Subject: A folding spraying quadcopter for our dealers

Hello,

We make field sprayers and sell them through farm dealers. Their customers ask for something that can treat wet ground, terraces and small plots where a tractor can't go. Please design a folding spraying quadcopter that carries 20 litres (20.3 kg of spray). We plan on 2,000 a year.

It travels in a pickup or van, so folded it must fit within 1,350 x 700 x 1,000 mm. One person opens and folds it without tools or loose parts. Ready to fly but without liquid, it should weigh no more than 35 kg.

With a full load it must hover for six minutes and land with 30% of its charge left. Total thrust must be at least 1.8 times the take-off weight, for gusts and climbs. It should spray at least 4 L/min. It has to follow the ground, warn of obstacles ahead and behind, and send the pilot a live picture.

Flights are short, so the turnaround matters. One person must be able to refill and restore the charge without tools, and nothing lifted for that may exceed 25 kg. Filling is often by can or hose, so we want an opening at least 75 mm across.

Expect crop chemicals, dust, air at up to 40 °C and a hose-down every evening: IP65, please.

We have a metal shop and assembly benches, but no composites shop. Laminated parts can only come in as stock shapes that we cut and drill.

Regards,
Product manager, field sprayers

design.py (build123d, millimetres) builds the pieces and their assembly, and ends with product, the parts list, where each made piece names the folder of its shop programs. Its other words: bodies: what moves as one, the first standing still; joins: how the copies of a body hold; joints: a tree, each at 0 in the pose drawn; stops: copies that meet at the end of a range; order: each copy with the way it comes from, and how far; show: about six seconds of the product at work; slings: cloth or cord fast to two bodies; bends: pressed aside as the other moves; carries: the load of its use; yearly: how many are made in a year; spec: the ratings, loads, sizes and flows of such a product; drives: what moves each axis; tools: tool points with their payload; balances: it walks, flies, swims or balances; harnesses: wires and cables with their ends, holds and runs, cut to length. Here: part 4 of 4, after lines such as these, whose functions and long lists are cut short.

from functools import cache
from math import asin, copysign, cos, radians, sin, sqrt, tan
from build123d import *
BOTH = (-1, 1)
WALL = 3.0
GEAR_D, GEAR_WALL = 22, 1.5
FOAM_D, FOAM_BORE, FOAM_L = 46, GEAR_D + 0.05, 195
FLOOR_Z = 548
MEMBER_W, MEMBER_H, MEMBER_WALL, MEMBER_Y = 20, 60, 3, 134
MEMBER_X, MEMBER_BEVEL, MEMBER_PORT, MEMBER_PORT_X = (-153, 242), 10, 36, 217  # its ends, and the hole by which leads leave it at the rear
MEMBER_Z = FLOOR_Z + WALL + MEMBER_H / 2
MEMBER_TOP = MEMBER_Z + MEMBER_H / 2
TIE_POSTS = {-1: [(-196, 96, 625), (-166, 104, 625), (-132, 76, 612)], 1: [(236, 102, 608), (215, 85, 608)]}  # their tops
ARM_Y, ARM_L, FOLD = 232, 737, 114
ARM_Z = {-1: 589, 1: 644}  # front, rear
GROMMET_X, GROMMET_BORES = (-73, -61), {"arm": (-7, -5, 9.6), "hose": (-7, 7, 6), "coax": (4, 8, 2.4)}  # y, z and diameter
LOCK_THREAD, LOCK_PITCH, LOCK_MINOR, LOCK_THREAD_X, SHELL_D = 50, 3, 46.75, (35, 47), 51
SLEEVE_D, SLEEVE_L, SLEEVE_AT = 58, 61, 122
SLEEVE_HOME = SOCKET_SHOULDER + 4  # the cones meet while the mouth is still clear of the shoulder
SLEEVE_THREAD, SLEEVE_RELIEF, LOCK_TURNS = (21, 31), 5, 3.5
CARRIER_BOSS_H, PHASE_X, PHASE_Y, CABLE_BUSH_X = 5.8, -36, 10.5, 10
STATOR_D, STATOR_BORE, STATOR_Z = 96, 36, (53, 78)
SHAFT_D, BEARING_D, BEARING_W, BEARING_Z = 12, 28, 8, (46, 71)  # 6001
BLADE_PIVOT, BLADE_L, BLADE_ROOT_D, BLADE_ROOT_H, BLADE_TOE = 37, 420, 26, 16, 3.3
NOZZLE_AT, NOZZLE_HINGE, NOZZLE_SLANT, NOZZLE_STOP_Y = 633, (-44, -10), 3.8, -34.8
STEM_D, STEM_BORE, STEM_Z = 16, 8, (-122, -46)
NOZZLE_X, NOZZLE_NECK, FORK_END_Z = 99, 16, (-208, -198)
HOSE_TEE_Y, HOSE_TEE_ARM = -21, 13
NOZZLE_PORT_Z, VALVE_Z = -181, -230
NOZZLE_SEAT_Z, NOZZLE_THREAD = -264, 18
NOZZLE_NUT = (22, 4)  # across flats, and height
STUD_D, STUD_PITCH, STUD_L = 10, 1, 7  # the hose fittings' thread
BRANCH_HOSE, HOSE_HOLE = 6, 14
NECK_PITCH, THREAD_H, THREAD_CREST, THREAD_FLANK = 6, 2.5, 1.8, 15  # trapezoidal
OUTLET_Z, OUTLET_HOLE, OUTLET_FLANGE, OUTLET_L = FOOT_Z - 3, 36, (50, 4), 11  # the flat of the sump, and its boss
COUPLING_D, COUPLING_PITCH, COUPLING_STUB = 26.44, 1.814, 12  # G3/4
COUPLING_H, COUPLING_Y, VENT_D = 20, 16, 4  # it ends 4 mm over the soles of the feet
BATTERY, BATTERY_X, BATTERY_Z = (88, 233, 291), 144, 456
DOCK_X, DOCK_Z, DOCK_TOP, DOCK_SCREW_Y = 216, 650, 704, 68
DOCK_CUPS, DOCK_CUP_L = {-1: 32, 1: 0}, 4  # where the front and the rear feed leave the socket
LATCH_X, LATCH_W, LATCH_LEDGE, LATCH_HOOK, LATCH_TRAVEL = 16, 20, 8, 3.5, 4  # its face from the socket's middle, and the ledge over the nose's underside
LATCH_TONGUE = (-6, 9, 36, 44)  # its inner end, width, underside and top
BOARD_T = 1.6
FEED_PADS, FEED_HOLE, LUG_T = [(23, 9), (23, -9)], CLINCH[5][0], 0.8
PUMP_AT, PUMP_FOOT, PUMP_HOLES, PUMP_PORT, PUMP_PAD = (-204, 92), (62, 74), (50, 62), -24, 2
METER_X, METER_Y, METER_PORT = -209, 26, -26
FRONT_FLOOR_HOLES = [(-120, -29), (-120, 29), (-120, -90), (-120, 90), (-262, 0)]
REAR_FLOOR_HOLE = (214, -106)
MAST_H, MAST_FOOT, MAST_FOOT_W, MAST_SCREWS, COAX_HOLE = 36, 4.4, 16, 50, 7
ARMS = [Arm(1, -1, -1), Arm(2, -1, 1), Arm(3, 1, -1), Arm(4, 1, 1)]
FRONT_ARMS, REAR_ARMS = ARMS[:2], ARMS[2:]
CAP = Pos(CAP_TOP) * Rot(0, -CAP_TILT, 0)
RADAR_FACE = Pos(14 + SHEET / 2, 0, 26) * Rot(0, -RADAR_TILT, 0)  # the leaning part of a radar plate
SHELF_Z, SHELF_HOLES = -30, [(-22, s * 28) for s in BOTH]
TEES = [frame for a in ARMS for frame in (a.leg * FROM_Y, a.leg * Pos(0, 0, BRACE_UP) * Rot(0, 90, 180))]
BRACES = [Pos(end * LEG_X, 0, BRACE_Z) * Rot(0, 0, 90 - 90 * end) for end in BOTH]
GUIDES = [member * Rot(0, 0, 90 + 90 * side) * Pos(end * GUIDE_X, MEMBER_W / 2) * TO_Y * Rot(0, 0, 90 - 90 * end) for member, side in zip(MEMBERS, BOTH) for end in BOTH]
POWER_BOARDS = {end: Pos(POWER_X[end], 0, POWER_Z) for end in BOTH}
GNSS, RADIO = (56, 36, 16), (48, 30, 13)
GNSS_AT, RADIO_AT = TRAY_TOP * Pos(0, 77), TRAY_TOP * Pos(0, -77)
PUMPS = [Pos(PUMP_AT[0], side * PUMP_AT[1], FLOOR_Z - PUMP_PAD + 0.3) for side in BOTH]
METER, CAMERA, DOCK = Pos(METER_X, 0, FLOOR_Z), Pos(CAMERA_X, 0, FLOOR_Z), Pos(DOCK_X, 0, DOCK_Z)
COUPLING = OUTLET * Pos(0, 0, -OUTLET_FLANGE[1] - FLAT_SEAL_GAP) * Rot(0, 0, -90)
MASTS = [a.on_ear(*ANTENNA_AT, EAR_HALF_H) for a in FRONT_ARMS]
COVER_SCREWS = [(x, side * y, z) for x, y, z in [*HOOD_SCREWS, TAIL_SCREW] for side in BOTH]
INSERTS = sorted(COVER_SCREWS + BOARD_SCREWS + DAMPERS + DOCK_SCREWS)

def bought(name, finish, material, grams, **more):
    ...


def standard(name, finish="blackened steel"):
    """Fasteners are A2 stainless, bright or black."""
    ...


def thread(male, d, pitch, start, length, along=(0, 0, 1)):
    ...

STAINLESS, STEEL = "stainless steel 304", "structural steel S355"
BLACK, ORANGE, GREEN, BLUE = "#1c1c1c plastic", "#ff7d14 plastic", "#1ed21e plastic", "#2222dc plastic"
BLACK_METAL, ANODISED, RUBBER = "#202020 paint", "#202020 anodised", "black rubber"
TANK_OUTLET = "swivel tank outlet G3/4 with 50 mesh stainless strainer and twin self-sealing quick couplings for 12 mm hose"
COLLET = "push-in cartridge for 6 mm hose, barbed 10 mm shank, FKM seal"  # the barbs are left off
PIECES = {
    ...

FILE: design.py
    "Tee collet": bought(COLLET, BLUE, "acetal (POM)", 2),
    "Nozzle collet": bought(COLLET, BLUE, "acetal (POM)", 2),
    "Hose tee": bought("swivel tee with three 10 mm cartridge seats, M10 x 1 with sealing coat", BLACK, "acetal (POM)", 6,
        threads=[thread(True, STUD_D, STUD_PITCH, (0, 16, 0), 9, (0, -1, 0))]),
    "Port plug": bought("blanking cartridge, barbed 10 mm shank, FKM seal", BLUE, "acetal (POM)", 1),
    "Nozzle body": bought("nozzle body with diaphragm anti-drip valve, FKM, M18 x 1.5", BLACK, "acetal (POM)", 26,
        threads=[thread(True, NOZZLE_THREAD, 1.5, (0, 0, NOZZLE_SEAT_Z + 5), 7), thread(True, NOZZLE_THREAD, 1.5, (0, 0, FORK_END_Z[1]), -17)]),
    "Nozzle nut": bought("locknut M18 x 1.5, 22 across flats", BLACK, "acetal (POM)", 1, threads=[thread(False, NOZZLE_THREAD, 1.5, (0, 0, 0), NOZZLE_NUT[1])]),
    "Tip seal": bought("nozzle seat gasket 15 x 8 x 2", RUBBER, "rubber FKM", 0.5),
    "Nozzle tip": bought("flat fan tip 110-015", GREEN, "acetal (POM)", 2),
    "Outlet boss": bought("spin-weld tank boss G3/4", "#ececec plastic", "HDPE", 9, threads=[thread(False, COUPLING_D, COUPLING_PITCH, (0, 0, -OUTLET_FLANGE[1]), OUTLET_L)]),
    "Strainer": bought(TANK_OUTLET, "stainless steel", STAINLESS, 16),
    "Tank coupling": bought(TANK_OUTLET, BLACK, "acetal (POM)", 58, threads=[thread(True, COUPLING_D, COUPLING_PITCH, (0, 0, 0), COUPLING_STUB)]),
    "Coupling seal": bought("flat seal 27 x 34 x 2", RUBBER, "rubber EPDM", 0.8),
    "Vent valve": bought("duckbill vent valve for a 4 mm hole, opens inward at 5 mbar", RUBBER, "rubber FKM", 0.3),  # drawn open
    "Insert": {"bought": "INSERT M3x6"},
    "Ridge insert": {"bought": "INSERT M3x4"},
    "Stem insert": {"bought": "INSERT M3x4"},
    "Root nut": {"bought": "CLINCH M6"},
    "Feed nut": {"bought": "CLINCH M5"},
    "Stem O-ring": {"bought": "ORING 12x1.5", "material": "rubber FKM"},
    "Blade washer": bought("plain-bearing thrust washer 12 x 22 x 1", BLACK, "acetal (POM)", 0.4),
    "Wave washer": bought("three-wave preload spring 12.4 x 21 x 0.2, 1.35 free, 50 N at 0.7", "stainless steel", "stainless spring steel 301", 0.4),  # drawn flat
    "Circlip": bought("internal circlip DIN 472 28 x 1.2", "stainless steel", "stainless spring steel 301", 1.8, flexible=True),
    "Disc spring": bought("disc spring washer 12 x 4.2 x 0.6, 1.0 free, 550 N at 0.7", "blackened steel", "stainless spring steel 301", 0.5),  # drawn flat
    "Eye pin": standard("ISO2338 4x6"),
    **{name: standard(size, "stainless steel") for name, size in {
        "Cover screw": "ISO7380 M3x8", "Hood screw": "ISO7380 M3x5", "Board screw": "ISO7380 M3x8", "Controller screw": "ISO7380 M3x6",
        "Ear screw": "ISO7380 M4x16", "Carrier screw": "ISO7380 M4x10", "Tube lock screw": "ISO7380 M4x10", "Shaft screw": "ISO7380 M5x10",
        "Hub screw": "ISO4762 M4x14", "Blade bolt": "ISO7380 M8x35", "Battery socket screw": "ISO4762 M3x10", "Feed screw": "ISO4762 M5x8",
        "Root bolt": "ISO4762 M6x65", "Long root bolt": "ISO4762 M6x70", "Link screw": "ISO4762 M8x20", "Link nut": "ISO7040 M8",
        "Ridge screw": "ISO7380 M3x6", "Deck screw": "ISO7380 M3x12", "Stem screw": "ISO7380 M3x6",
    }.items()},
    **{name: standard(size) for name, size in {
        "Guide screw": "ISO7380 M3x6", "Hanger screw": "ISO7380 M3x5", "Tray screw": "TAPPING 3.5x9.5", "Belly screw": "TAPPING 3.5x13", "Radar screw": "ISO7380 M3x8",
        "Clip screw": "ISO4762 M3x12", "Clip nut": "ISO10511 M3", "Leg screw": "ISO4762 M4x40", "Leg nut": "ISO10511 M4",
        "Tee screw": "ISO4762 M3x14", "Tee cross screw": "ISO7380 M3x35", "Tee nut": "ISO10511 M3", "Standoff nut": "ISO10511 M3",
        "Brace screw": "ISO4762 M4x40", "Brace nut": "ISO10511 M4", "Frame screw": "ISO4762 M6x20",
        "Pivot bolt": "ISO4762 M8x65", "Pivot nut": "ISO7040 M8", "Motor clamp screw": "ISO4762 M4x50",
        "Nozzle clamp screw": "ISO4762 M4x14", "Nozzle hinge screw": "ISO7380 M4x16", "Nozzle hinge nut": "ISO10511 M4",
    }.items()},
}


def numbered(piece, count, first=1):
    return [f"{piece}-{first + k}" for k in range(count)]


def of(arm, piece, each=1):
    """An arm's copy of a piece, or its list of them."""
    names = numbered(piece, each, (arm.number - 1) * each + 1)
    return names if each > 1 else names[0]


def all_of(arm, counts):
    return [name for piece, each in counts.items() for name in numbered(piece, each, (arm.number - 1) * each + 1)]


def blades_of(arm):
    return numbered("CW blade" if arm.hand > 0 else "CCW blade", 2, 2 + arm.end)


def at(frame, x=0, y=0, z=0):
    return [round(v, 3) for v in (frame * Pos(x, y, z)).position]


def way(frame, x=0, y=0, z=0):
    return [round(v, 6) for v in ((frame * Pos(x, y, z)).position - frame.position).normalized()]


UP, DOWN, FORE, AFT = [0, 0, 1], [0, 0, -1], [-1, 0, 0], [1, 0, 0]
BATTERY_PARTS = ["Battery-1", "Battery handle-1", "Battery gauge-1", *numbered("Battery grip", 2), *numbered("Battery contact", 8)]
HOUSING = {-1: "Front housing-1", 1: "Rear housing-1"}
CROSS = {-1: "Front cross member-1", 1: "Rear cross member-1"}
MEMBER = ["Left side member-1", "Right side member-1"]
POWER = {-1: "Power board-1", 1: "Power board-2"}
BODIES = {
    "frame": ["Front housing-1"],
    "tank": ["Tank-1", *numbered("Tank foot", 4), "Cap tether-1", "Outlet boss-1", "Strainer-1", "Coupling seal-1", "Tank coupling-1"],
    "filler cap": ["Filler cap-1", "Filler seal-1", "Vent valve-1"],
    "battery": BATTERY_PARTS,
    "battery latch": ["Battery latch-1"],
}
JOINS = [
    # The inserts are knurled and melted in
    *([f"Insert-{k + 1}", "Front housing-1" if place[0] < 0 else "Rear housing-1", "press"] for k, place in enumerate(INSERTS)),
    *([f"{piece}-{k + 1}", f"Skid-{k // 2 + 1}", how] for piece, how in (("Skid sleeve", "glue"), ("Tube plug", "press")) for k in range(4)),
    *([piece, "Tank-1", "weld"] for piece in [*numbered("Tank foot", 4), "Outlet boss-1"]),
    *([insert, HOUSING[1], "press"] for insert in numbered("Ridge insert", 2)),
    *([f"Breather-{k + 1}", HOUSING[end], "snap"] for k, end in enumerate(BOTH)),
    *([f"Feed nut-{k + 1}", f"Power board-{k // 2 + 1}", "press"] for k in range(4)),
    *([f"{piece}-{k + 1}", member, "glue"] for k, member in enumerate(MEMBER) for piece in ("Splice bar", "Leg nut bar", "Root nut bar", "Edge trim")),
    ["Hood gasket-1", HOUSING[-1], "glue"],
    ["Rear gasket-1", HOUSING[1], "glue"],
    ["Satellite receiver-1", "Controller tray-1", "glue"],  # foam tape
    ["Radio receiver-1", "Controller tray-1", "glue"],  # foam tape
    ["Battery gauge-1", "Battery-1", "glue"],
    *([contact, "Battery-1", "press"] for contact in numbered("Battery contact", 8)),  # they come moulded into the pack
    *([f"Coax bush-{k}", f"Hinge socket-{k}", "press"] for k in (1, 2)),
    ["Socket seal-1", "Rear cover-1", "press"],
    ["Filler seal-1", "Filler cap-1", "press"],
    ["Vent valve-1", "Filler cap-1", "press"],  # its bead catches under the boss
]
JOINTS = [
    # Weight and thrust keep the tank seated. The suction hoses are unplugged before the tank is lifted.
    {"name": "tank", "type": "slide", "on": "frame", "moves": "tank", "at": [0, 0, MEMBER_TOP], "axis": UP, "range": [0, 520], "loose": True},
    {"name": "battery", "type": "slide", "on": "frame", "moves": "battery", "at": [BATTERY_X, 0, MEMBER_Z], "axis": UP, "range": [0, 300], "comes_out": True,
        "after": {"battery latch": LATCH_TRAVEL}, "holds_by": ["Battery latch-1", "Battery-1"]},
    {"name": "battery latch", "type": "slide", "on": "frame", "moves": "battery latch", "at": at(DOCK, 6, 0, sum(LATCH_TONGUE[2:]) / 2), "axis": AFT,
        "range": [0, LATCH_TRAVEL], "holds_by": ["Battery socket-1", "Battery latch-1"]},
    {"name": "filler cap", "type": "screw", "on": "tank", "moves": "filler cap", "at": at(CAP), "axis": way(CAP, z=1), "pitch": NECK_PITCH, "range": [0, 1620],
        "comes_out": True},
]
STOPS, DRIVES, BENDS = [], [], []
BLADE_OPEN, SLEEVE_TRAVEL, NOZZLE_UP = 90 + BLADE_TOE, SLEEVE_AT - SLEEVE_HOME, 90 - NOZZLE_SLANT


def unfolded(arms):
    return {f"{a.name} fold": FOLD for a in arms}


def spread(arms):
    return {f"{a.name} blade {k}": BLADE_OPEN for a in arms for k in (1, 2)}


for a in ARMS:
    arm, sleeve, rotor, nozzle = (f"{a.name} {part}" for part in ("arm", "sleeve", "rotor", "nozzle"))
    BODIES[arm] = all_of(a, {
        "Arm tube": 1, "Arm eye": 1, "Pivot bush": 1, "Eye pin": 2, "Motor base": 1, "Motor clamp": 1, "Motor clamp screw": 4, "Tube lock screw": 1,
        "Cable bush": 1, "Speed controller": 1, "Lamp lens": 1, "Lamp board": 1, "Stator carrier": 1, "Carrier screw": 2, "Stator": 1, "Bearing outer ring": 2,
        "Lid gasket": 1, "Phase grommet": 1, "Circlip": 1,
        "Outer spacer": 1, "Nozzle clamp": 1, "Nozzle clamp screw": 2, "Nozzle hinge screw": 2, "Disc spring": 2, "Nozzle hinge nut": 2})
    BODIES[sleeve] = [of(a, "Lock sleeve")]
    BODIES[rotor] = all_of(a, {
        "Rotor bell": 1, "Magnet ring": 1, "Rotor shaft": 1, "Bearing inner ring": 2, "Inner spacer": 1, "Shaft cap": 1, "Shaft screw": 1,
        "Hub": 1, "Hub screw": 4, "Blade sleeve": 2, "Wave washer": 2, "Blade washer": 4, "Hub strap": 1, "Blade bolt": 2})
    BODIES[nozzle] = all_of(a, {
        "Stem holder": 1, "Drop stem": 1, "Stem collet": 1, "Nozzle fork": 1, "Hose tee": 1, "Tee collet": 2, "Port plug": 1,
        "Stem O-ring": 1, "Stem insert": 2, "Stem screw": 2, "Nozzle body": 2, "Nozzle nut": 2, "Nozzle collet": 2, "Tip seal": 2, "Nozzle tip": 2, "Nozzle cap": 2})
    for first, second, how in [
        ("Arm eye", "Arm tube", "glue"), ("Pivot bush", "Arm eye", "press"), ("Motor clamp", "Arm tube", "clamp"), ("Nozzle clamp", "Arm tube", "clamp"),
        # The controller is potted; lens, lamp board and wall grommet are bedded in silicone
        ("Speed controller", "Motor base", "glue"), ("Lamp lens", "Motor base", "glue"), ("Lamp board", "Lamp lens", "glue"),
        ("Stator", "Stator carrier", "glue"), ("Magnet ring", "Rotor bell", "glue"), ("Rotor shaft", "Rotor bell", "press"),
        ("Wall grommet", "Hinge socket", "glue"), ("Port plug", "Hose tee", "press"), ("Cable bush", "Arm tube", "press"),
    ]:
        JOINS.append([of(a, first), of(a, second), how])
    for pair, seat in [("Eye pin", "Arm eye"), ("Bearing outer ring", "Stator carrier"), ("Tee collet", "Hose tee")]:
        JOINS += [[name, of(a, seat), "press"] for name in of(a, pair, 2)]
    JOINS += [[collet, body, "press"] for collet, body in zip(of(a, "Nozzle collet", 2), of(a, "Nozzle body", 2))]
    JOINS += [[insert, of(a, seat), "press"] for insert, seat in zip(of(a, "Stem insert", 2), ("Stem holder", "Nozzle fork"))]
    JOINS += [[of(a, "Root nut"), CROSS[a.end], "press"], *([name, HOUSING[a.end], "press"] for name in of(a, "Floor sleeve", 2))]
    JOINTS += [
        {"name": f"{a.name} fold", "type": "hinge", "on": "frame", "moves": arm, "at": at(a.pivot), "axis": [0, 0, -a.hand], "range": [0, FOLD],
         "holds_by": [of(a, "Stowage clip"), of(a, "Arm tube")]},
        # The sleeve slides up to the socket, and is screwed home from there
        {"name": sleeve, "type": "turn-slide", "on": arm, "moves": sleeve, "at": at(a.upright, SLEEVE_AT + SLEEVE_L - 3), "axis": way(a.upright, -1),
         "range": [0, SLEEVE_TRAVEL], "after": unfolded([a])},
        {"name": rotor, "type": "hinge", "on": arm, "moves": rotor, "at": at(a.motor, z=BEARING_Z[1]), "axis": [0, 0, -a.hand],
         "after": {**unfolded([a]), **spread([a])}},
        {"name": nozzle, "type": "hinge", "on": arm, "moves": nozzle, "at": at(a.stem), "axis": way(a.stem, -1), "range": [0, NOZZLE_UP],
         "holds_by": [of(a, "Disc spring", 2)[0], of(a, "Stem holder")]},
    ]
    for k, name in enumerate(blades_of(a)):
        body = f"{a.name} blade {k + 1}"
        BODIES[body] = [name, of(a, "Blade bush", 2)[k]]
        JOINS.append([*BODIES[body][::-1], "press"])
        JOINTS.append({"name": body, "type": "hinge", "on": rotor, "moves": body, "at": at(a.blades[k]), "axis": [0, 0, -BOTH[k]],
                       "range": [0, 243 + 2 * a.hand * BOTH[k]], "after": unfolded([a]), "holds_by": [of(a, "Blade washer", 4)[2 + k], name]})
    STOPS.append({"joint": f"{a.name} fold", "at": FOLD, "between": [of(a, "Arm tube"), of(a, "Hinge socket")]})
    STOPS.append({"joint": f"{sleeve}.slide", "at": SLEEVE_TRAVEL, "between": [of(a, "Lock sleeve"), of(a, "Hinge socket")]})
    STOPS += [{"joint": nozzle, "at": angle, "between": [of(a, "Stem holder"), of(a, "Nozzle clamp")]} for angle in (0, NOZZLE_UP)]
    BENDS.append([of(a, "Stowage clip"), of(a, "Arm tube")])
    DRIVES.append({"joint": rotor, "by": [of(a, "Stator"), of(a, "Magnet ring")], "rated": 5.5, "peak": 10, "speed": 4400 * 6})


def put(names, come_from, travel, **more):
    return {"put": [names] if isinstance(names, str) else names, "from": come_from, "travel": travel, **more}


def group(name, first, *steps):
    return {"group": name, "steps": [{"put": [first]}, *steps]}


def housing_steps(end):
    arms, others = (FRONT_ARMS, REAR_ARMS) if end < 0 else (REAR_ARMS, FRONT_ARMS)
    steps = [put([f"Insert-{k + 1}" for k, place in enumerate(INSERTS) if place[0] * end > 0], UP, 150)]
    steps.append(put([*numbered("Floor grommet", 5), "Breather-1"] if end < 0 else ["Floor grommet-6", "Breather-2"], DOWN, 20))
    for a, other in zip(arms, others):
        steps += [
            put(of(a, "Floor sleeve", 2), DOWN, 20),
            put(of(other, "Stowage clip"), way(other.clip, y=1), 30),
            put(of(other, "Clip screw", 2), way(other.clip, y=1), 20),
            put(of(other, "Clip nut", 2), way(other.clip, y=-1), 8),
        ]
    return steps


def root_steps(end):
    """The power board goes in first; the sockets slide through the walls into the cross member."""
    k, arms = (0, FRONT_ARMS) if end < 0 else (1, REAR_ARMS)
    board, cross = f"power board {k + 1}", f"cross member {k + 1}"
    steps = [
        group(board, POWER[end], put(numbered("Feed nut", 2, 2 * k + 1), DOWN, 10)), put("@" + board, UP, 160), put(numbered("Board screw", 4, 4 * k + 1), UP, 160),
        group(cross, CROSS[end], put([of(a, "Root nut") for a in arms], DOWN, 10)), put("@" + cross, UP, 160),
    ]
    for a in arms:
        socket = f"{a.name} socket"
        steps += [group(socket, of(a, "Hinge socket"), put([of(a, "Wall grommet"), of(a, "Root spacer")], way(a.socket, y=1), 60)), put("@" + socket, way(a.socket, 1), 100)]
    return steps


def frame_steps():
    steps = [
        {"put": ["Front housing-1"]}, *housing_steps(-1),
        *(group(f"member {k}", member, put(f"Splice bar-{k}", FORE, 70), put([f"Leg nut bar-{k}", f"Root nut bar-{k}"], AFT, 160)) for k, member in enumerate(MEMBER, 1)),
        put("@member 1", AFT, 140), put("@member 2", AFT, 140), put(numbered("Edge trim", 2), FORE, 10),
        group("rear housing", "Rear housing-1", *housing_steps(1), put(numbered("Ridge insert", 2), FORE, 20)), put("@rear housing", AFT, 160),
        *(put(f"Member grommet-{k}", [0, -side, 0], 10) for k, side in enumerate(BOTH, 1)),
    ]
    for k, guide in enumerate(GUIDES):
        steps += [put(f"Tank guide-{k + 1}", way(guide, z=1), 20), put(numbered("Guide screw", 2, 2 * k + 1), way(guide, z=1), 60)]
    steps += [put("Battery tray-1", DOWN, 130), put([*numbered("Hanger screw", 2), *numbered("Tray screw", 2)], DOWN, 20)]
    steps += [put(numbered("Pump pad", 2), DOWN, 20), put([*numbered("Pump", 2), "Flow meter-1", "Camera-1"], DOWN, 20), put(numbered("Belly screw", 12), DOWN, 100)]
    steps += [put(numbered("Leg bracket", 4), DOWN, 30), put(numbered("Frame screw", 8), DOWN, 30)]
    for a in ARMS:
        steps += [put(of(a, "Leg"), way(a.leg, z=-1), 70), put(of(a, "Leg screw"), way(a.leg, y=1), 50), put(of(a, "Leg nut"), way(a.leg, y=-1), 12)]
    steps.append(put(numbered("Left brace tee", 4)[::2], way(TEES[1], z=1), 30))
    steps.append(put(numbered("Right brace tee", 4)[1::2], way(TEES[1], z=1), 30))
    steps.append(put(numbered("Cross brace", 2), way(TEES[1], z=-1), 40))
    steps.append(put(numbered("Left brace tee", 4)[1::2] + numbered("Right brace tee", 4)[::2], way(TEES[1], z=-1), 30))
    for k, a in enumerate(FRONT_ARMS):
        halves = of(a, "Skid tee half", 2) + of(REAR_ARMS[k], "Skid tee half", 2)
        steps += [put(halves[::2], way(a.leg, y=-1), 30), put(f"Skid-{k + 1}", way(a.leg, y=1), 40), put(halves[1::2], way(a.leg, y=1), 30)]
    for k, tee in enumerate(TEES):
        steps.append(put([*numbered("Tee screw", 2, 2 * k + 1), f"Tee cross screw-{k + 1}"], way(tee, z=1), 45))
        steps.append(put([*numbered("Tee nut", 2, 2 * k + 1), f"Tee nut-{k + 17}"], way(tee, z=-1), 20))
    for k, end in enumerate(BOTH):
        brace = BRACES[k]
        radar = [put(f"Obstacle radar-{k + 1}", way(brace * RADAR_FACE, 1), 20), put(numbered("Radar screw", 2, 2 * k + 1), way(brace * RADAR_FACE, -1), 50)]
        if end < 0:
            radar += [put("Terrain radar-1", DOWN, 20), put(numbered("Radar screw", 2, 5), UP, 12)]
        steps += [
            put(numbered("Skid sleeve", 4)[k::2], [end, 0, 0], FOAM_L + 10), put(numbered("Tube plug", 4)[k::2], [end, 0, 0], 25),
            put(f"Brace clamp-{2 * k + 1}", way(brace, 1), 25), put(f"Brace clamp-{2 * k + 2}", way(brace, -1), 25),
            put("Front radar plate-1" if end < 0 else "Rear radar plate-1", way(brace, 1), 60),
            put(numbered("Brace screw", 4, 4 * k + 1), way(brace, 1), 50), put(numbered("Brace nut", 4, 4 * k + 1), way(brace, -1), 20), *radar,
        ]
    tray = group(
        "controller", "Controller tray-1", put([*numbered("Standoff", 4), "Satellite receiver-1", "Radio receiver-1"], UP, 20),
        put(numbered("Standoff nut", 4), DOWN, 15), put("Flight controller-1", UP, 30), put(numbered("Controller screw", 4, 5), UP, 20))
    return steps + [
        put([*numbered("Packer", 2), *numbered("Root packer", 2)], UP, 80), *root_steps(-1), *root_steps(1),
        *({"put": [f"Link nut-{k}"], "path": [[-19, 0, 0], [0, -side * 18, 0], [14, -side * 6, 0], [0, 0, 110]]} for k, side in enumerate(BOTH, 1)),
        put([*numbered("Root bolt", 8), *numbered("Long root bolt", 4), *numbered("Link screw", 2)], UP, 90),
        put(numbered("Damper", 4), UP, 90), tray, put("@controller", UP, 90), put(numbered("Controller screw", 4), UP, 80),
    ]


def arm_steps(a):
    outer, inner = of(a, "Bearing outer ring", 2), of(a, "Bearing inner ring", 2)
    rotor, motor, lamp, eye, nozzle, arm = (f"{a.name} {part}" for part in ("bell", "motor", "lamp", "eye", "fork", "boom"))
    inserts, screws, stem = of(a, "Stem insert", 2), of(a, "Stem screw", 2), f"{a.name} stem"
    nozzle_steps = [put(inserts[1], way(a.stem, y=1), 10), put(of(a, "Hose tee"), way(a.stem, y=-1), 20), put(of(a, "Port plug"), way(a.stem, z=1), 30)]
    hinge_steps = []
    for k, frame in enumerate(a.nozzles):
        body = f"{a.name} nozzle body {k + 1}"
        nozzle_steps += [group(body, of(a, "Nozzle body", 2)[k], put(of(a, "Nozzle nut", 2)[k], way(a.stem, z=1), 45)), put("@" + body, way(a.stem, z=-1), 50)]
        nozzle_steps += [put(of(a, "Tee collet", 2)[k], way(frame, 1), 15), put(of(a, "Nozzle collet", 2)[k], way(frame, -1), 6)]
        hinge_steps += [
            put(of(a, "Disc spring", 2)[k], UP, 30), put(of(a, "Nozzle hinge screw", 2)[k], way(frame, 1), 17), put(of(a, "Nozzle hinge nut", 2)[k], way(frame, -1), 15)]
    return [
        group(rotor, of(a, "Rotor bell"), put(of(a, "Magnet ring"), DOWN, 20), put(of(a, "Rotor shaft"), UP, 50)),
        group(
            motor, of(a, "Stator carrier"), put([outer[1], inner[1]], DOWN, 40), put([of(a, "Outer spacer"), of(a, "Inner spacer")], DOWN, 40),
            put([outer[0], inner[0]], DOWN, 20), put([of(a, "Circlip"), of(a, "Phase grommet")], DOWN, 15), put(of(a, "Stator"), UP, 40), put("@" + rotor, UP, 50),
            put(of(a, "Shaft cap"), DOWN, 15), put(of(a, "Shaft screw"), DOWN, 20)),
        group(lamp, of(a, "Lamp lens"), put(of(a, "Lamp board"), way(a.upright, -1), 20)),
        group(eye, of(a, "Arm eye"), put(of(a, "Pivot bush"), DOWN, 50)),
        group(
            nozzle, of(a, "Nozzle fork"), *nozzle_steps, put(of(a, "Tip seal", 2), way(a.stem, z=-1), 20),
            put(of(a, "Nozzle tip", 2), way(a.stem, z=-1), 20), put(of(a, "Nozzle cap", 2), way(a.stem, z=-1), 40),
            group(stem, of(a, "Drop stem"), put(of(a, "Stem O-ring"), way(a.stem, z=-1), 10)), put("@" + stem, way(a.stem, z=1), 30), put(screws[1], way(a.stem, y=1), 15),
            group(f"{a.name} holder", of(a, "Stem holder"), put(inserts[0], way(a.stem, y=-1), 10)), put(f"@{a.name} holder", way(a.stem, z=1), 30),
            put(screws[0], way(a.stem, y=-1), 15), put(of(a, "Stem collet"), way(a.stem, z=1), 70)),
        group(
            arm, of(a, "Arm tube"), put(of(a, "Lock sleeve"), way(a.upright, -1), 190), put("@" + eye, way(a.upright, -1), 50),
            put(of(a, "Eye pin", 2), way(a.tube, y=-1), 15),
            put(of(a, "Nozzle clamp"), way(a.upright, 1), 170), put(of(a, "Nozzle clamp screw", 2), way(a.collar, y=-1), 25),
            put(of(a, "Cable bush"), way(a.upright, 1), 30),
            put(of(a, "Motor base"), UP, 40), put(of(a, "Speed controller"), UP, 30), put("@" + lamp, way(a.upright, 1), 20),
            put(of(a, "Lid gasket"), UP, 20), put("@" + motor, UP, 30), put(of(a, "Carrier screw", 2), UP, 50),
            put(of(a, "Motor clamp"), DOWN, 40), put([*of(a, "Motor clamp screw", 4), of(a, "Tube lock screw")], DOWN, 80),
            put(of(a, "Hub"), UP, 20), put(of(a, "Hub screw", 4), UP, 30), put("@" + nozzle, way(a.stem, z=-1), 40), *hinge_steps),
        put("@" + arm, [0, a.side, 0], 120), put(of(a, "Pivot nut"), [a.end, 0, 0], 110), put(of(a, "Pivot bolt"), UP, 80),
    ]


def closing_steps():
    steps = [
        put(["Battery socket-1", "Battery latch-1"], UP, 60), put(numbered("Battery socket screw", 2), UP, 70), put(numbered("Feed screw", 4), UP, 150),
        put(numbered("Coax bush", 2), UP, 20), put(numbered("Antenna mast", 2), UP, 30),
        put(numbered("Ear screw", 4), UP, 60), put(numbered("Antenna", 2), UP, 30),
        put(["Hood gasket-1", "Rear gasket-1"], UP, 150), put(["Hood-1", "Rear cover-1"], UP, 150),
        put([*numbered("Cover screw", len(COVER_SCREWS)), *numbered("Hood screw", 2), *numbered("Deck screw", 2), *numbered("Ear screw", 4, 5)], UP, 80),
        put(numbered("Ridge screw", 2), FORE, 20), put("Socket seal-1", UP, 60),
    ]
    for a in ARMS:
        washers, blades = of(a, "Blade washer", 4), [f"{a.name} bushed blade {k}" for k in (1, 2)]
        steps += [group(name, copy, put(bush, DOWN, 25)) for name, copy, bush in zip(blades, blades_of(a), of(a, "Blade bush", 2))]
        stack = of(a, "Blade sleeve", 2), of(a, "Wave washer", 2), washers[:2], *("@" + name for name in blades[:: -a.hand]), washers[2:], of(a, "Hub strap")
        steps += [put(names, UP, 45) for names in (*stack, of(a, "Blade bolt", 2))]
    neck = way(CAP, z=1)
    return steps + [
        {"group": "outlet", "steps": [{"put": ["Tank coupling-1", "Strainer-1"]}, put("Coupling seal-1", UP, 50)]},
        group("cap", "Filler cap-1", put("Filler seal-1", way(CAP, z=-1), 40), put("Vent valve-1", neck, 15)),
        group("tank", "Tank-1", put([*numbered("Tank foot", 4), "Outlet boss-1"], DOWN, 30), put("@outlet", DOWN, 55),
              put("@cap", neck, 30, lead=NECK_PITCH, at=at(CAP)), {"put": ["Cap tether-1"], "in_place": "opened"}),
        put("@tank", UP, 520), put(BATTERY_PARTS, UP, 420, aside={"Battery latch-1": [LATCH_TRAVEL, 0, 0]}),
    ]


# Every screw in a metal thread without a locknut is set with threadlocker
# A bead of sealant, which is no piece, closes each housing round the side members and the hinge sockets
ORDER = [*frame_steps(), *(step for a in ARMS for step in arm_steps(a)), *closing_steps()]

# The front arms and blades open first. The rear nozzles stay swung up until their arms have crossed the front tubes.
SHOW = [
    {"move": {f"{a.name} nozzle": NOZZLE_UP for a in REAR_ARMS}, "seconds": 0.4},
    {"move": unfolded(FRONT_ARMS), "seconds": 1},
    {"move": spread(FRONT_ARMS), "seconds": 0.5},
    {"move": unfolded(REAR_ARMS), "seconds": 1},
    {"move": {**spread(REAR_ARMS), **{f"{a.name} nozzle": 0 for a in REAR_ARMS}, **{f"{a.name} sleeve.slide": SLEEVE_TRAVEL - LOCK_TURNS * LOCK_PITCH for a in ARMS}}, "seconds": 0.7},
    {"move": {f"{a.name} sleeve.{how}": to for a in ARMS for how, to in (("slide", SLEEVE_TRAVEL), ("turn", 360 * LOCK_TURNS))}, "seconds": 0.7},
    {"light": True, "seconds": 0.2},
    {"move": {f"{a.name} rotor": 1800 for a in ARMS}, "seconds": 3, "steady": True},
]


# ---------------------------------------------------------------- wiring and hoses
#
# 51.8 V, 147 A in hover: the pack, whose own switch cuts every drive, through the battery socket and two sleeved feeds to lugs on the power boards.
# 51.8 V, 37 A in hover and 100 A for 3 s: power board J2 and J3 through each arm to its sensorless speed controller; throttle from J4 and J5.
#   Both leads of an arm are black; plus has red sleeves at its ends. The phases carry 51 A in hover.
# 51.8 V, fused at 3 A: front power board J7 and J8 to the pumps, which have their own drivers, and J9 to the flight controller.
#   Both power boards are alike, so the rear one's three outlets are spare.
# 12 V, each behind a limit of its own: flight controller to radars (J8 to J10, CAN), camera (J11) and, at 5 V, flow meter (J12).
# 12 V: each speed controller to its lamp.
# 5 V, 1 A, under the hood only: flight controller to satellite receiver (J6) and radio (J7: control, telemetry and video).

HERE = Pos()
PILOT = "Flight controller-1"
SIDE = {-1: "left", 1: "right"}
FRAME_DONE = "Controller screw-1"
COLOURS = {"GND": "black", "CANL": "green", "RX": "green", "SCL": "blue", "SDA": "yellow", "VIDEO": "yellow", "FLOW_R": "green", "DATA_TX": "blue", "DATA_RX": "green"}
ARM_AMPS, PHASE_AMPS = 37, 51
HARNESSES = []


def plug(board, ref, **more):
    return {"board": board, "ref": ref, "keyed": "numbered sleeve", **more}


def end_on(copy, by, frame, place, out, **more):
    return {"on": copy, "by": by, "at": at(frame, *place), "out": way(frame, *out), **more}


def tie(copy, frame, place, along, **more):
    return {"tie": copy, "at": at(frame, *place), "along": way(frame, *along), **more}


def on_post(post, side, z, beside, along):
    """A tie on a post of the front housing; along is given for the right side."""
    x, y, _ = TIE_POSTS[-1][post]
    return tie(HOUSING[-1], HERE, (x + beside, side * y, z), (along[0], side * along[1], along[2]))


def led(frame, *points, side=1):
    return [at(frame, x, side * y, z) for x, y, z in points]


def harness(name, after, lengths, ends, runs, holds=None, **conductors):
    """Each ... in a run takes the next of the free lengths."""
    lengths = iter(lengths)
    runs = [run if isinstance(run, dict) else {"via": run} for run in runs]
    runs = [{**run, "via": [next(lengths) if item is ... else item for item in run["via"]]} for run in runs]
    HARNESSES.append({"name": name, "after": after, "ends": ends, "holds": holds or {}, "runs": runs, **conductors})


def line(name, after, lengths, first, last, route, cover=None, **conductors):
    """One run from end a to end b; route lists its points and its holds."""
    holds, via = {}, ["a", ...]
    for item in route:
        if isinstance(item, dict):
            holds[f"t{len(holds) + 1}"] = item
        via += [f"t{len(holds)}", ...] if isinstance(item, dict) else [item]
    harness(name, after, lengths, {"a": first, "b": last}, [{"via": [*via, "b"], **({"cover": cover} if cover else {})}], holds, **conductors)


def colour_of(net):
    return COLOURS.get(net, "red" if net.startswith(("+", "AUX")) else "white")


def pin_to_pin(nets, size, amps):
    return [[net, f"a.{k}", f"b.{k}", f"{size} {colour_of(net)} silicone", amps] for k, net in enumerate(nets, 1)]


def sheathed(nets):
    cores = [[net, str(k), str(k), colour_of(net), 0.25] for k, net in enumerate(nets, 1)]
    return [{"kind": f"{len(nets)}x0.14 twisted PUR cable", "d": 3.4, "from": "a", "to": "b", "cores": cores}]


def hose(d, bore, colour="black"):
    return [{"kind": f"{colour} PU hose {d}x{bore}", "d": d, "from": "a", "to": "b"}]


def through_floor(x, y):
    return led(HERE, (x, y, FLOOR_Z - 6), (x, y, FLOOR_Z + 9))


def through_member(side, z, x=0):
    """From the nose to the tail, and inward through the port."""
    turn = [(MEMBER_PORT_X - 20, MEMBER_Y, z), (MEMBER_PORT_X + x, MEMBER_Y - MEMBER_W / 2, z)]
    return led(HERE, (MEMBER_X[0] - 6, MEMBER_Y, z), (0, MEMBER_Y, z), *turn, side=side)


def in_grommet(arm, bore, **more):
    y, z, _ = GROMMET_BORES[bore]
    return {"by": of(arm, "Wall grommet"), "at": at(arm.socket, GROMMET_X[1] - WALL / 2, y, z), "along": way(arm.socket, 1), **more}


def over_hinge(arm, bore):
    """From the wall grommet round the pivot into the tube."""
    z = arm.hand * GROMMET_BORES[bore][1] * 0.75
    bend = [at(arm.pivot * Rot(0, 0, -arm.hand * turn), 0, -arm.hand * 27, z) for turn in (FOLD, 2 * FOLD / 3, FOLD / 3, 0)]
    return [*bend, at(arm.upright, 60, 0, z)]


for a in ARMS:
    board, controller, k = POWER[a.end], of(a, "Speed controller"), (a.side + 1) // 2
    fitted = {"after": of(a, "Pivot bolt")}
    if a.end < 0:
        post, rise = {**on_post(1, a.side, 573, -7.4, (-0.7, 1, 0.3)), **fitted}, []
    else:
        post, rise = tie(HOUSING[1], HERE, (236, a.side * 93.4, 590), (-1, 0, 1), **fitted), led(HERE, (209, 95, 620), (203, 108, 640), side=a.side)
    harness(
        f"{a.name} arm", controller, [33, 70, 55 - 2 * a.hand, 845, 60] if a.end < 0 else [42, 62, 110, 845, 60],
        {
            "power": plug(board, f"J{2 + k}", fitted_in_place=True, **fitted), "throttle": plug(board, f"J{4 + k}", fitted_in_place=True, **fitted),
            "esc": end_on(controller, "lead", a.motor, (20, 0, 31), (1, 0, 0), row=way(a.motor, y=1), pitch=4.8),
        },
        [
            ["power", ..., "post"], ["throttle", ..., "post"],
            {"via": ["post", ..., *rise, "wall", ..., *over_hinge(a, "arm"), at(a.upright, 400, 0, -6 * a.hand), "tip"], "cover": "braid"},
            ["tip", ..., at(a.motor, 36, 0, 14), "esc"],
        ],
        {"post": post, "wall": in_grommet(a, "arm", **fitted), "tip": {"by": of(a, "Cable bush"), "at": at(a.motor, CABLE_BUSH_X), "along": way(a.motor, 1)}},
        wires=[
            ["PWM_" + "LR"[k], "throttle.1", "esc.1", "AWG26 white silicone", 0.01], ["GND", "power.1", "esc.2", "AWG12 black silicone", ARM_AMPS],
            ["VBAT", "power.2", "esc.3", "AWG12 black silicone", ARM_AMPS], ["GND", "throttle.2", "esc.4", "AWG26 black silicone", 0.01],
        ])
    line(
        f"{a.name} phases", controller, [90], end_on(controller, "solder", a.motor, (-44, -PHASE_Y, 33.5), AFT, row=way(a.motor, y=1), pitch=5.5),
        end_on(of(a, "Stator"), "lead", a.motor, (PHASE_X, PHASE_Y, STATOR_Z[0] - 3), DOWN, pins={
            str(k + 1): at(a.motor * Pos(PHASE_X, PHASE_Y, STATOR_Z[0] - 3) * Rot(0, 0, 120 * k - 120), 3.2) for k in range(3)}),
        led(a.motor, (-25, -13, 33), (-12, 0, 33), (-25, 13, 33)),
        wires=[[net, f"a.{k}", f"b.{k}", "AWG10 black silicone", PHASE_AMPS] for k, net in enumerate("UVW", 1)])
    line(
        f"{a.name} lamp", f"@{a.name} lamp", [60], end_on(controller, "lead", a.motor, (20, -a.hand * 13, 34), (1, 0, 0), row=UP, pitch=1.5),
        {"board": of(a, "Lamp board"), "ref": "J1", "out": way(a.motor, -1)}, led(a.motor, (33, 9, 24), (36, 8, 8), side=-a.hand),
        wires=pin_to_pin(["+12V", "GND"], "AWG26", 0.1))
    outlet_y, floor_y = METER_Y - a.end * 6.5, FRONT_FLOOR_HOLES[1][1] - a.end * 3.5
    if a.end < 0:
        inside = [*led(HERE, (-142, 42, 612), (-180, 68, 616), side=a.side), on_post(0, a.side, 601, 4.6, (-0.2, 1, -0.4))]
    else:
        inside = [
            *led(HERE, (-140, 32, 622), (-170, 62, 630), side=a.side), on_post(1, a.side, 606, -4.6, (0.1, 1, -0.7)), *through_member(a.side, 591, 8),
            *led(HERE, (226, 106, 596), (216, 88, 612), (205, 88, 630), (203, 108, ARM_Z[1] + 7 * a.hand), side=a.side)]
    line(
        f"{a.name} hose", of(a, "Pivot bolt"), [230, 52 - 2 * a.hand, 815] if a.end < 0 else [255, 572, 815],
        end_on("Flow meter-1", "fitting", METER, (30, a.side * outlet_y, METER_PORT), AFT),
        end_on(of(a, "Stem collet"), "fitting", a.stem, (0, 0, STEM_Z[1] + 7.5), UP),
        [*through_floor(FRONT_FLOOR_HOLES[1][0], a.side * floor_y), *inside, in_grommet(a, "hose"), *over_hinge(a, "hose"), at(a.upright, 400, 0, 6 * a.hand),
            *led(a.collar, (-45, 13, 0), (-14, 4, 0), (-1, -21, 0))],
        cables=hose(BRANCH_HOSE, 4))
    for k, s in enumerate((1, -1)):
        line(
            f"{a.name} nozzle hose {k + 1}", of(a, "Stem collet"), [87],
            end_on(of(a, "Tee collet", 2)[k], "fitting", a.tee, (s * (HOSE_TEE_ARM + 7.5), 0, 0), (s, 0, 0)),
            end_on(of(a, "Nozzle collet", 2)[k], "fitting", a.nozzles[k], (-NOZZLE_NECK / 2 - 7.5, 0, NOZZLE_PORT_Z), FORE), [], cables=hose(BRANCH_HOSE, 4, "clear"))

for end in BOTH:
    route, holds = [], {}
    if end < 0:
        route = [*led(HERE, (232, 58, 594), (224, 92, 579)), *through_member(1, 578, 3)[::-1], "post", ..., *led(HERE, (-178, 72, 614), (-181, 28, 636))]
        holds = {"post": on_post(1, 1, 590, -9.6, (0, -1, 0.7))}
    lugs = {name: end_on(POWER[end], "ring M5", POWER_BOARDS[end], (*pad, BOARD_T), FORE, row=UP) for name, pad in zip(("plus", "minus"), FEED_PADS)}
    holds["fork"] = {"at": [-184, 0, 606], "along": DOWN} if end < 0 else {"at": [DOCK_X + 8, 0, 602], "along": [0.4, 0, -1]}
    harness(
        f"{'front' if end < 0 else 'rear'} feed", "Battery socket screw-1", [570, 140, 54, 54] if end < 0 else [46, 58, 58],
        {"socket": end_on("Battery socket-1", "lead", DOCK, (0, DOCK_CUPS[end], -DOCK_CUP_L), DOWN, row=[0, -1, 0], pitch=12), **lugs},
        [{"via": ["socket", ..., *route, "fork"], "cover": "braid"}, ["fork", ..., "plus"], ["fork", ..., "minus"]], holds,
        wires=[["VBAT", "socket.1", "plus.1", "AWG6 red silicone", 2 * ARM_AMPS], ["GND", "socket.2", "minus.1", "AWG6 black silicone", 2 * ARM_AMPS]])
    first = 2 + end
    nets = [f"PWM{first}>PWM_L", f"PWM{first + 1}>PWM_R", f"VSENSE_{'F' if end < 0 else 'R'}>VSENSE", "GND"]
    route = led(HERE, (-212, -20, 668), (-197, -32, 630)) if end < 0 else [
        *led(HERE, (-210, 5, 675), (-182, -50, 648)), on_post(1, -1, 592, -3.3, (0.1, 1, -0.8)), *through_member(-1, 581, -8),
        tie(HOUSING[1], HERE, (211.6, -85, 598), (0.1, 1, 0.7)), *led(HERE, (203, -62, 606), (214, -44, 600))]
    line(
        f"{'front' if end < 0 else 'rear'} link", FRAME_DONE, [135] if end < 0 else [190, 455, 92],
        plug(PILOT, "J2" if end < 0 else "J3"), plug(POWER[end], "J6"), route, "twisted", wires=pin_to_pin(nets, "AWG26", 0.01))

line("controller supply", FRAME_DONE, [145], plug(POWER[-1], "J9"), plug(PILOT, "J1"), led(HERE, (-197, 0, 660), (-212, 0, 688)), "twisted",
    wires=pin_to_pin(["GND", "AUX3"], "AWG20", 0.5))

SUCTION_WAY = {
    -1: [(16, 115, 260), (16, 150, 330), (14, 150, 400), (-35, 146, 468), (-100, 90, 488), (-104, -20, 496), (-124, -78, 516)],
    1: [(-16, 108, 260), (-16, 136, 330), (-18, 133, 440), (-55, 133, 506), (-108, 106, 518)],
}
for k, side in enumerate(BOTH):
    pump, grommet = f"Pump-{k + 1}", FRONT_FLOOR_HOLES[2 + k]
    harness(
        f"{SIDE[side]} pump", FRAME_DONE, [130, 135, 150],
        {"pump": end_on(pump, "lead", PUMPS[k], (26, side * 14, -14), AFT, row=UP, pitch=2), "power": plug(POWER[-1], f"J{7 + k}"), "speed": plug(PILOT, f"J{4 + k}")},
        [
            {"via": ["pump", ..., *through_floor(grommet[0] - 3, grommet[1]), "fork"], "cover": "braid"},
            ["fork", ..., *led(HERE, (-155, 52, 630), (-185, 28, 622), side=side), "power"],
            ["fork", ..., *led(HERE, (-195, 40, 655), (-215, 30, 672), side=side), "speed"],
        ],
        {"fork": on_post(2, side, 600, -4.2, (-0.2, -0.5, 1))},
        wires=[
            ["GND", "power.1", "pump.1", "AWG20 black silicone", 1.2], [f"AUX{k + 1}", "power.2", "pump.2", "AWG20 red silicone", 1.2],
            ["PUMP_" + "LR"[k], "speed.1", "pump.3", "AWG26 white silicone", 0.01], ["GND", "speed.2", "pump.4", "AWG26 black silicone", 0.01],
        ])
    line(
        f"{SIDE[side]} suction hose", "@tank", [663 if side < 0 else 488], end_on("Tank coupling-1", "fitting", COUPLING, (-30, -side * COUPLING_Y, -COUPLING_H / 2), FORE),
        end_on(pump, "fitting", PUMPS[k], (34, 0, PUMP_PORT), AFT), led(HERE, *SUCTION_WAY[side]), cables=hose(12, 8, "clear"))
    line(
        f"{SIDE[side]} pressure hose", "Belly screw-1", [115], end_on(pump, "fitting", PUMPS[k], (-34, 0, PUMP_PORT), FORE),
        end_on("Flow meter-1", "fitting", METER, (-29, side * METER_Y, METER_PORT), FORE), led(HERE, (-276, 59, 522), side=side), cables=hose(8, 5))
    line(
        f"{SIDE[side]} antenna", f"Antenna-{k + 1}", [85, 60, 228] if side < 0 else [90, 70, 48], end_on(f"Antenna-{k + 1}", "lead", MASTS[k], (0, 0, MAST_H - 8), DOWN),
        end_on("Satellite receiver-1", "SMA", GNSS_AT, (GNSS[0] / 2, side * 8, 8), AFT, fitted_in_place=True, keyed="numbered sleeve"),
        [at(MASTS[k], z=-13), in_grommet(FRONT_ARMS[k], "coax"), on_post(0, side, 616, 2.8, (0, -1, 1.2)),
            *(led(HERE, (-175, -60, 664), (-178, 35, 662)) if side < 0 else [])],
        "sleeve", cables=[{"kind": "RG178 coax", "d": 1.8, "from": "a", "to": "b"}])

# Each radar's cable is tied along its brace and up a leg; an adhesive clip keeps the rear one off the battery.
BELLY_CLIP = {"by": "tape", "on": HOUSING[1], "at": [172, -MEMBER_Y, FLOOR_Z - 2], "along": AFT}
for radar, a, grommet, start, ref, rail, lengths, inside in [
    ("Obstacle radar-2", ARMS[2], REAR_FLOOR_HOLE, RADAR_FACE * Pos(6, 0, 20), "J8", "+12V_REAR", [130, 95, 105, 105, 130, 512, 180],
     [*through_member(-1, 572, -3)[::-1], on_post(1, -1, 588, 3.7, (0, -1, 0.8)), *led(HERE, (-195, -66, 665), (-228, -46, 682))]),
    ("Obstacle radar-1", ARMS[0], FRONT_FLOOR_HOLES[2], RADAR_FACE * Pos(6, 0, 20), "J9", "+12V_FRONT", [130, 95, 105, 105, 180, 245],
     [on_post(2, -1, 600, 3.7, (-0.1, -0.2, 1)), *led(HERE, (-150, -66, 655), (-215, -54, 690), (-270, -32, 686))]),
    ("Terrain radar-1", ARMS[1], FRONT_FLOOR_HOLES[3], Pos(-14, 0, SHELF_Z - 4.5), "J10", "+12V_TERRAIN", [125, 95, 105, 105, 180, 245],
     [on_post(2, 1, 600, 3.7, (-0.1, -0.2, 1)), *led(HERE, (-150, 66, 655), (-215, 54, 690), (-270, 32, 686))]),
]:
    k, beside = (a.end + 1) // 2, GEAR_D / 2 + 2
    route = [
        *led(BRACES[k], *[(-20, a.hand * 100, -5)] * (ref == "J10")), tie(f"Cross brace-{k + 1}", BRACES[k], (0, a.hand * 150, beside), (0, a.hand, 0)),
        *(tie(of(a, "Leg"), a.leg, (0, -beside, z), UP) for z in (250, 350, 450)),
        *[BELLY_CLIP, at(HERE, 204, -130, 530), at(HERE, 215, -114, 526)] * (a.end > 0), *through_floor(grommet[0] + 3, grommet[1]), *inside,
    ]
    first = end_on(radar, "lead", BRACES[k] * start, (0, a.hand * (54 if ref == "J10" else 36), 0), (0, a.hand, 0))
    line(f"{a.name} radar cable", FRAME_DONE, lengths, first, plug(PILOT, ref), route, cables=sheathed([rail, "CANH", "CANL", "GND"]))

x, y = FRONT_FLOOR_HOLES[4]
line(
    "camera cable", FRAME_DONE, [130, 145], end_on("Camera-1", "lead", CAMERA, (-10, -3, -22), AFT), plug(PILOT, "J11"),
    [*through_floor(x, y - 3), tie(HOUSING[-1], HERE, (-281, -43.6, 598), (-0.3, -0.2, 1)), *led(HERE, (-308, -36, 636), (-312, -20, 666), (-298, -10, 678))],
    cables=sheathed(["+12V_CAMERA", "VIDEO", "GND"]))
line(
    "flow meter cable", FRAME_DONE, [125, 145], end_on("Flow meter-1", "lead", METER, (-22, 16, -16), FORE), plug(PILOT, "J12"),
    [*through_floor(x, y + 3), tie(HOUSING[-1], HERE, (-281, 43.6, 598), (-0.3, 0.2, 1)), *led(HERE, (-308, 36, 636), (-312, 20, 666), (-298, 10, 678))],
    cables=sheathed(["+5V_METER", "FLOW_L", "FLOW_R", "GND"]))
for name, module, frame, size, ref, nets in [
    ("satellite link", "Satellite receiver-1", GNSS_AT, GNSS, "J6", ["+5V", "TX", "RX", "SCL", "SDA", "GND"]),
    ("radio link", "Radio receiver-1", RADIO_AT, RADIO, "J7", ["+5V", "SBUS", "DATA_TX", "DATA_RX", "VIDEO", "GND"]),
]:
    line(name, FRAME_DONE, [55], end_on(module, f"JST GH {len(nets)}", frame, (0, 0, size[2]), UP, row=AFT), plug(PILOT, ref), [], "twisted",
        wires=pin_to_pin(nets, "AWG26", 0.5))

product = {
    "name": "Folding 20-litre crop-spraying quadcopter",
    "yearly": 2000,
    "pieces": PIECES,
    "bodies": BODIES,
    "joins": JOINS,
    "joints": JOINTS,
    "stops": STOPS,
    "bends": BENDS,
    "slings": [["Cap tether-1", "tank", "filler cap"]],
    "drives": DRIVES,
    "tools": [{"on": "Tank-1", "at": [0, 0, 560], "payload_kg": 20.3}],
    "balances": True,  # it flies
    "order": ORDER,
    "harnesses": HARNESSES,
    "show": SHOW,
    "carries": [{"on": ["Tank-1"], "newtons": 200}],
    "spec": {
        "size": [1192, 623, 868], "grams": 31800, "volts": 51.8, "ip": 65,
        "flows": [
            {"of": "water", "bar": 0, "in": at(CAP, z=-20), "out": at(COUPLING, -28, COUPLING_Y, -COUPLING_H / 2), "bore": 7},
            {"of": "water", "bar": 5, "in": at(ARMS[0].nozzles[0], -10, 0, NOZZLE_PORT_Z), "out": at(ARMS[0].nozzles[0], z=NOZZLE_SEAT_Z - 5), "bore": 3},
        ],
        # A rotor's peak thrust, where it acts when the arm is open
        "loads": [
            *({"on": of(a, "Hinge socket"), "newtons": 260, "way": UP, "at": at(a.opened, ARM_L)} for a in ARMS[1::2]),
            {"in": "Drop stem-1", "bar": 5},
        ],
    },
}
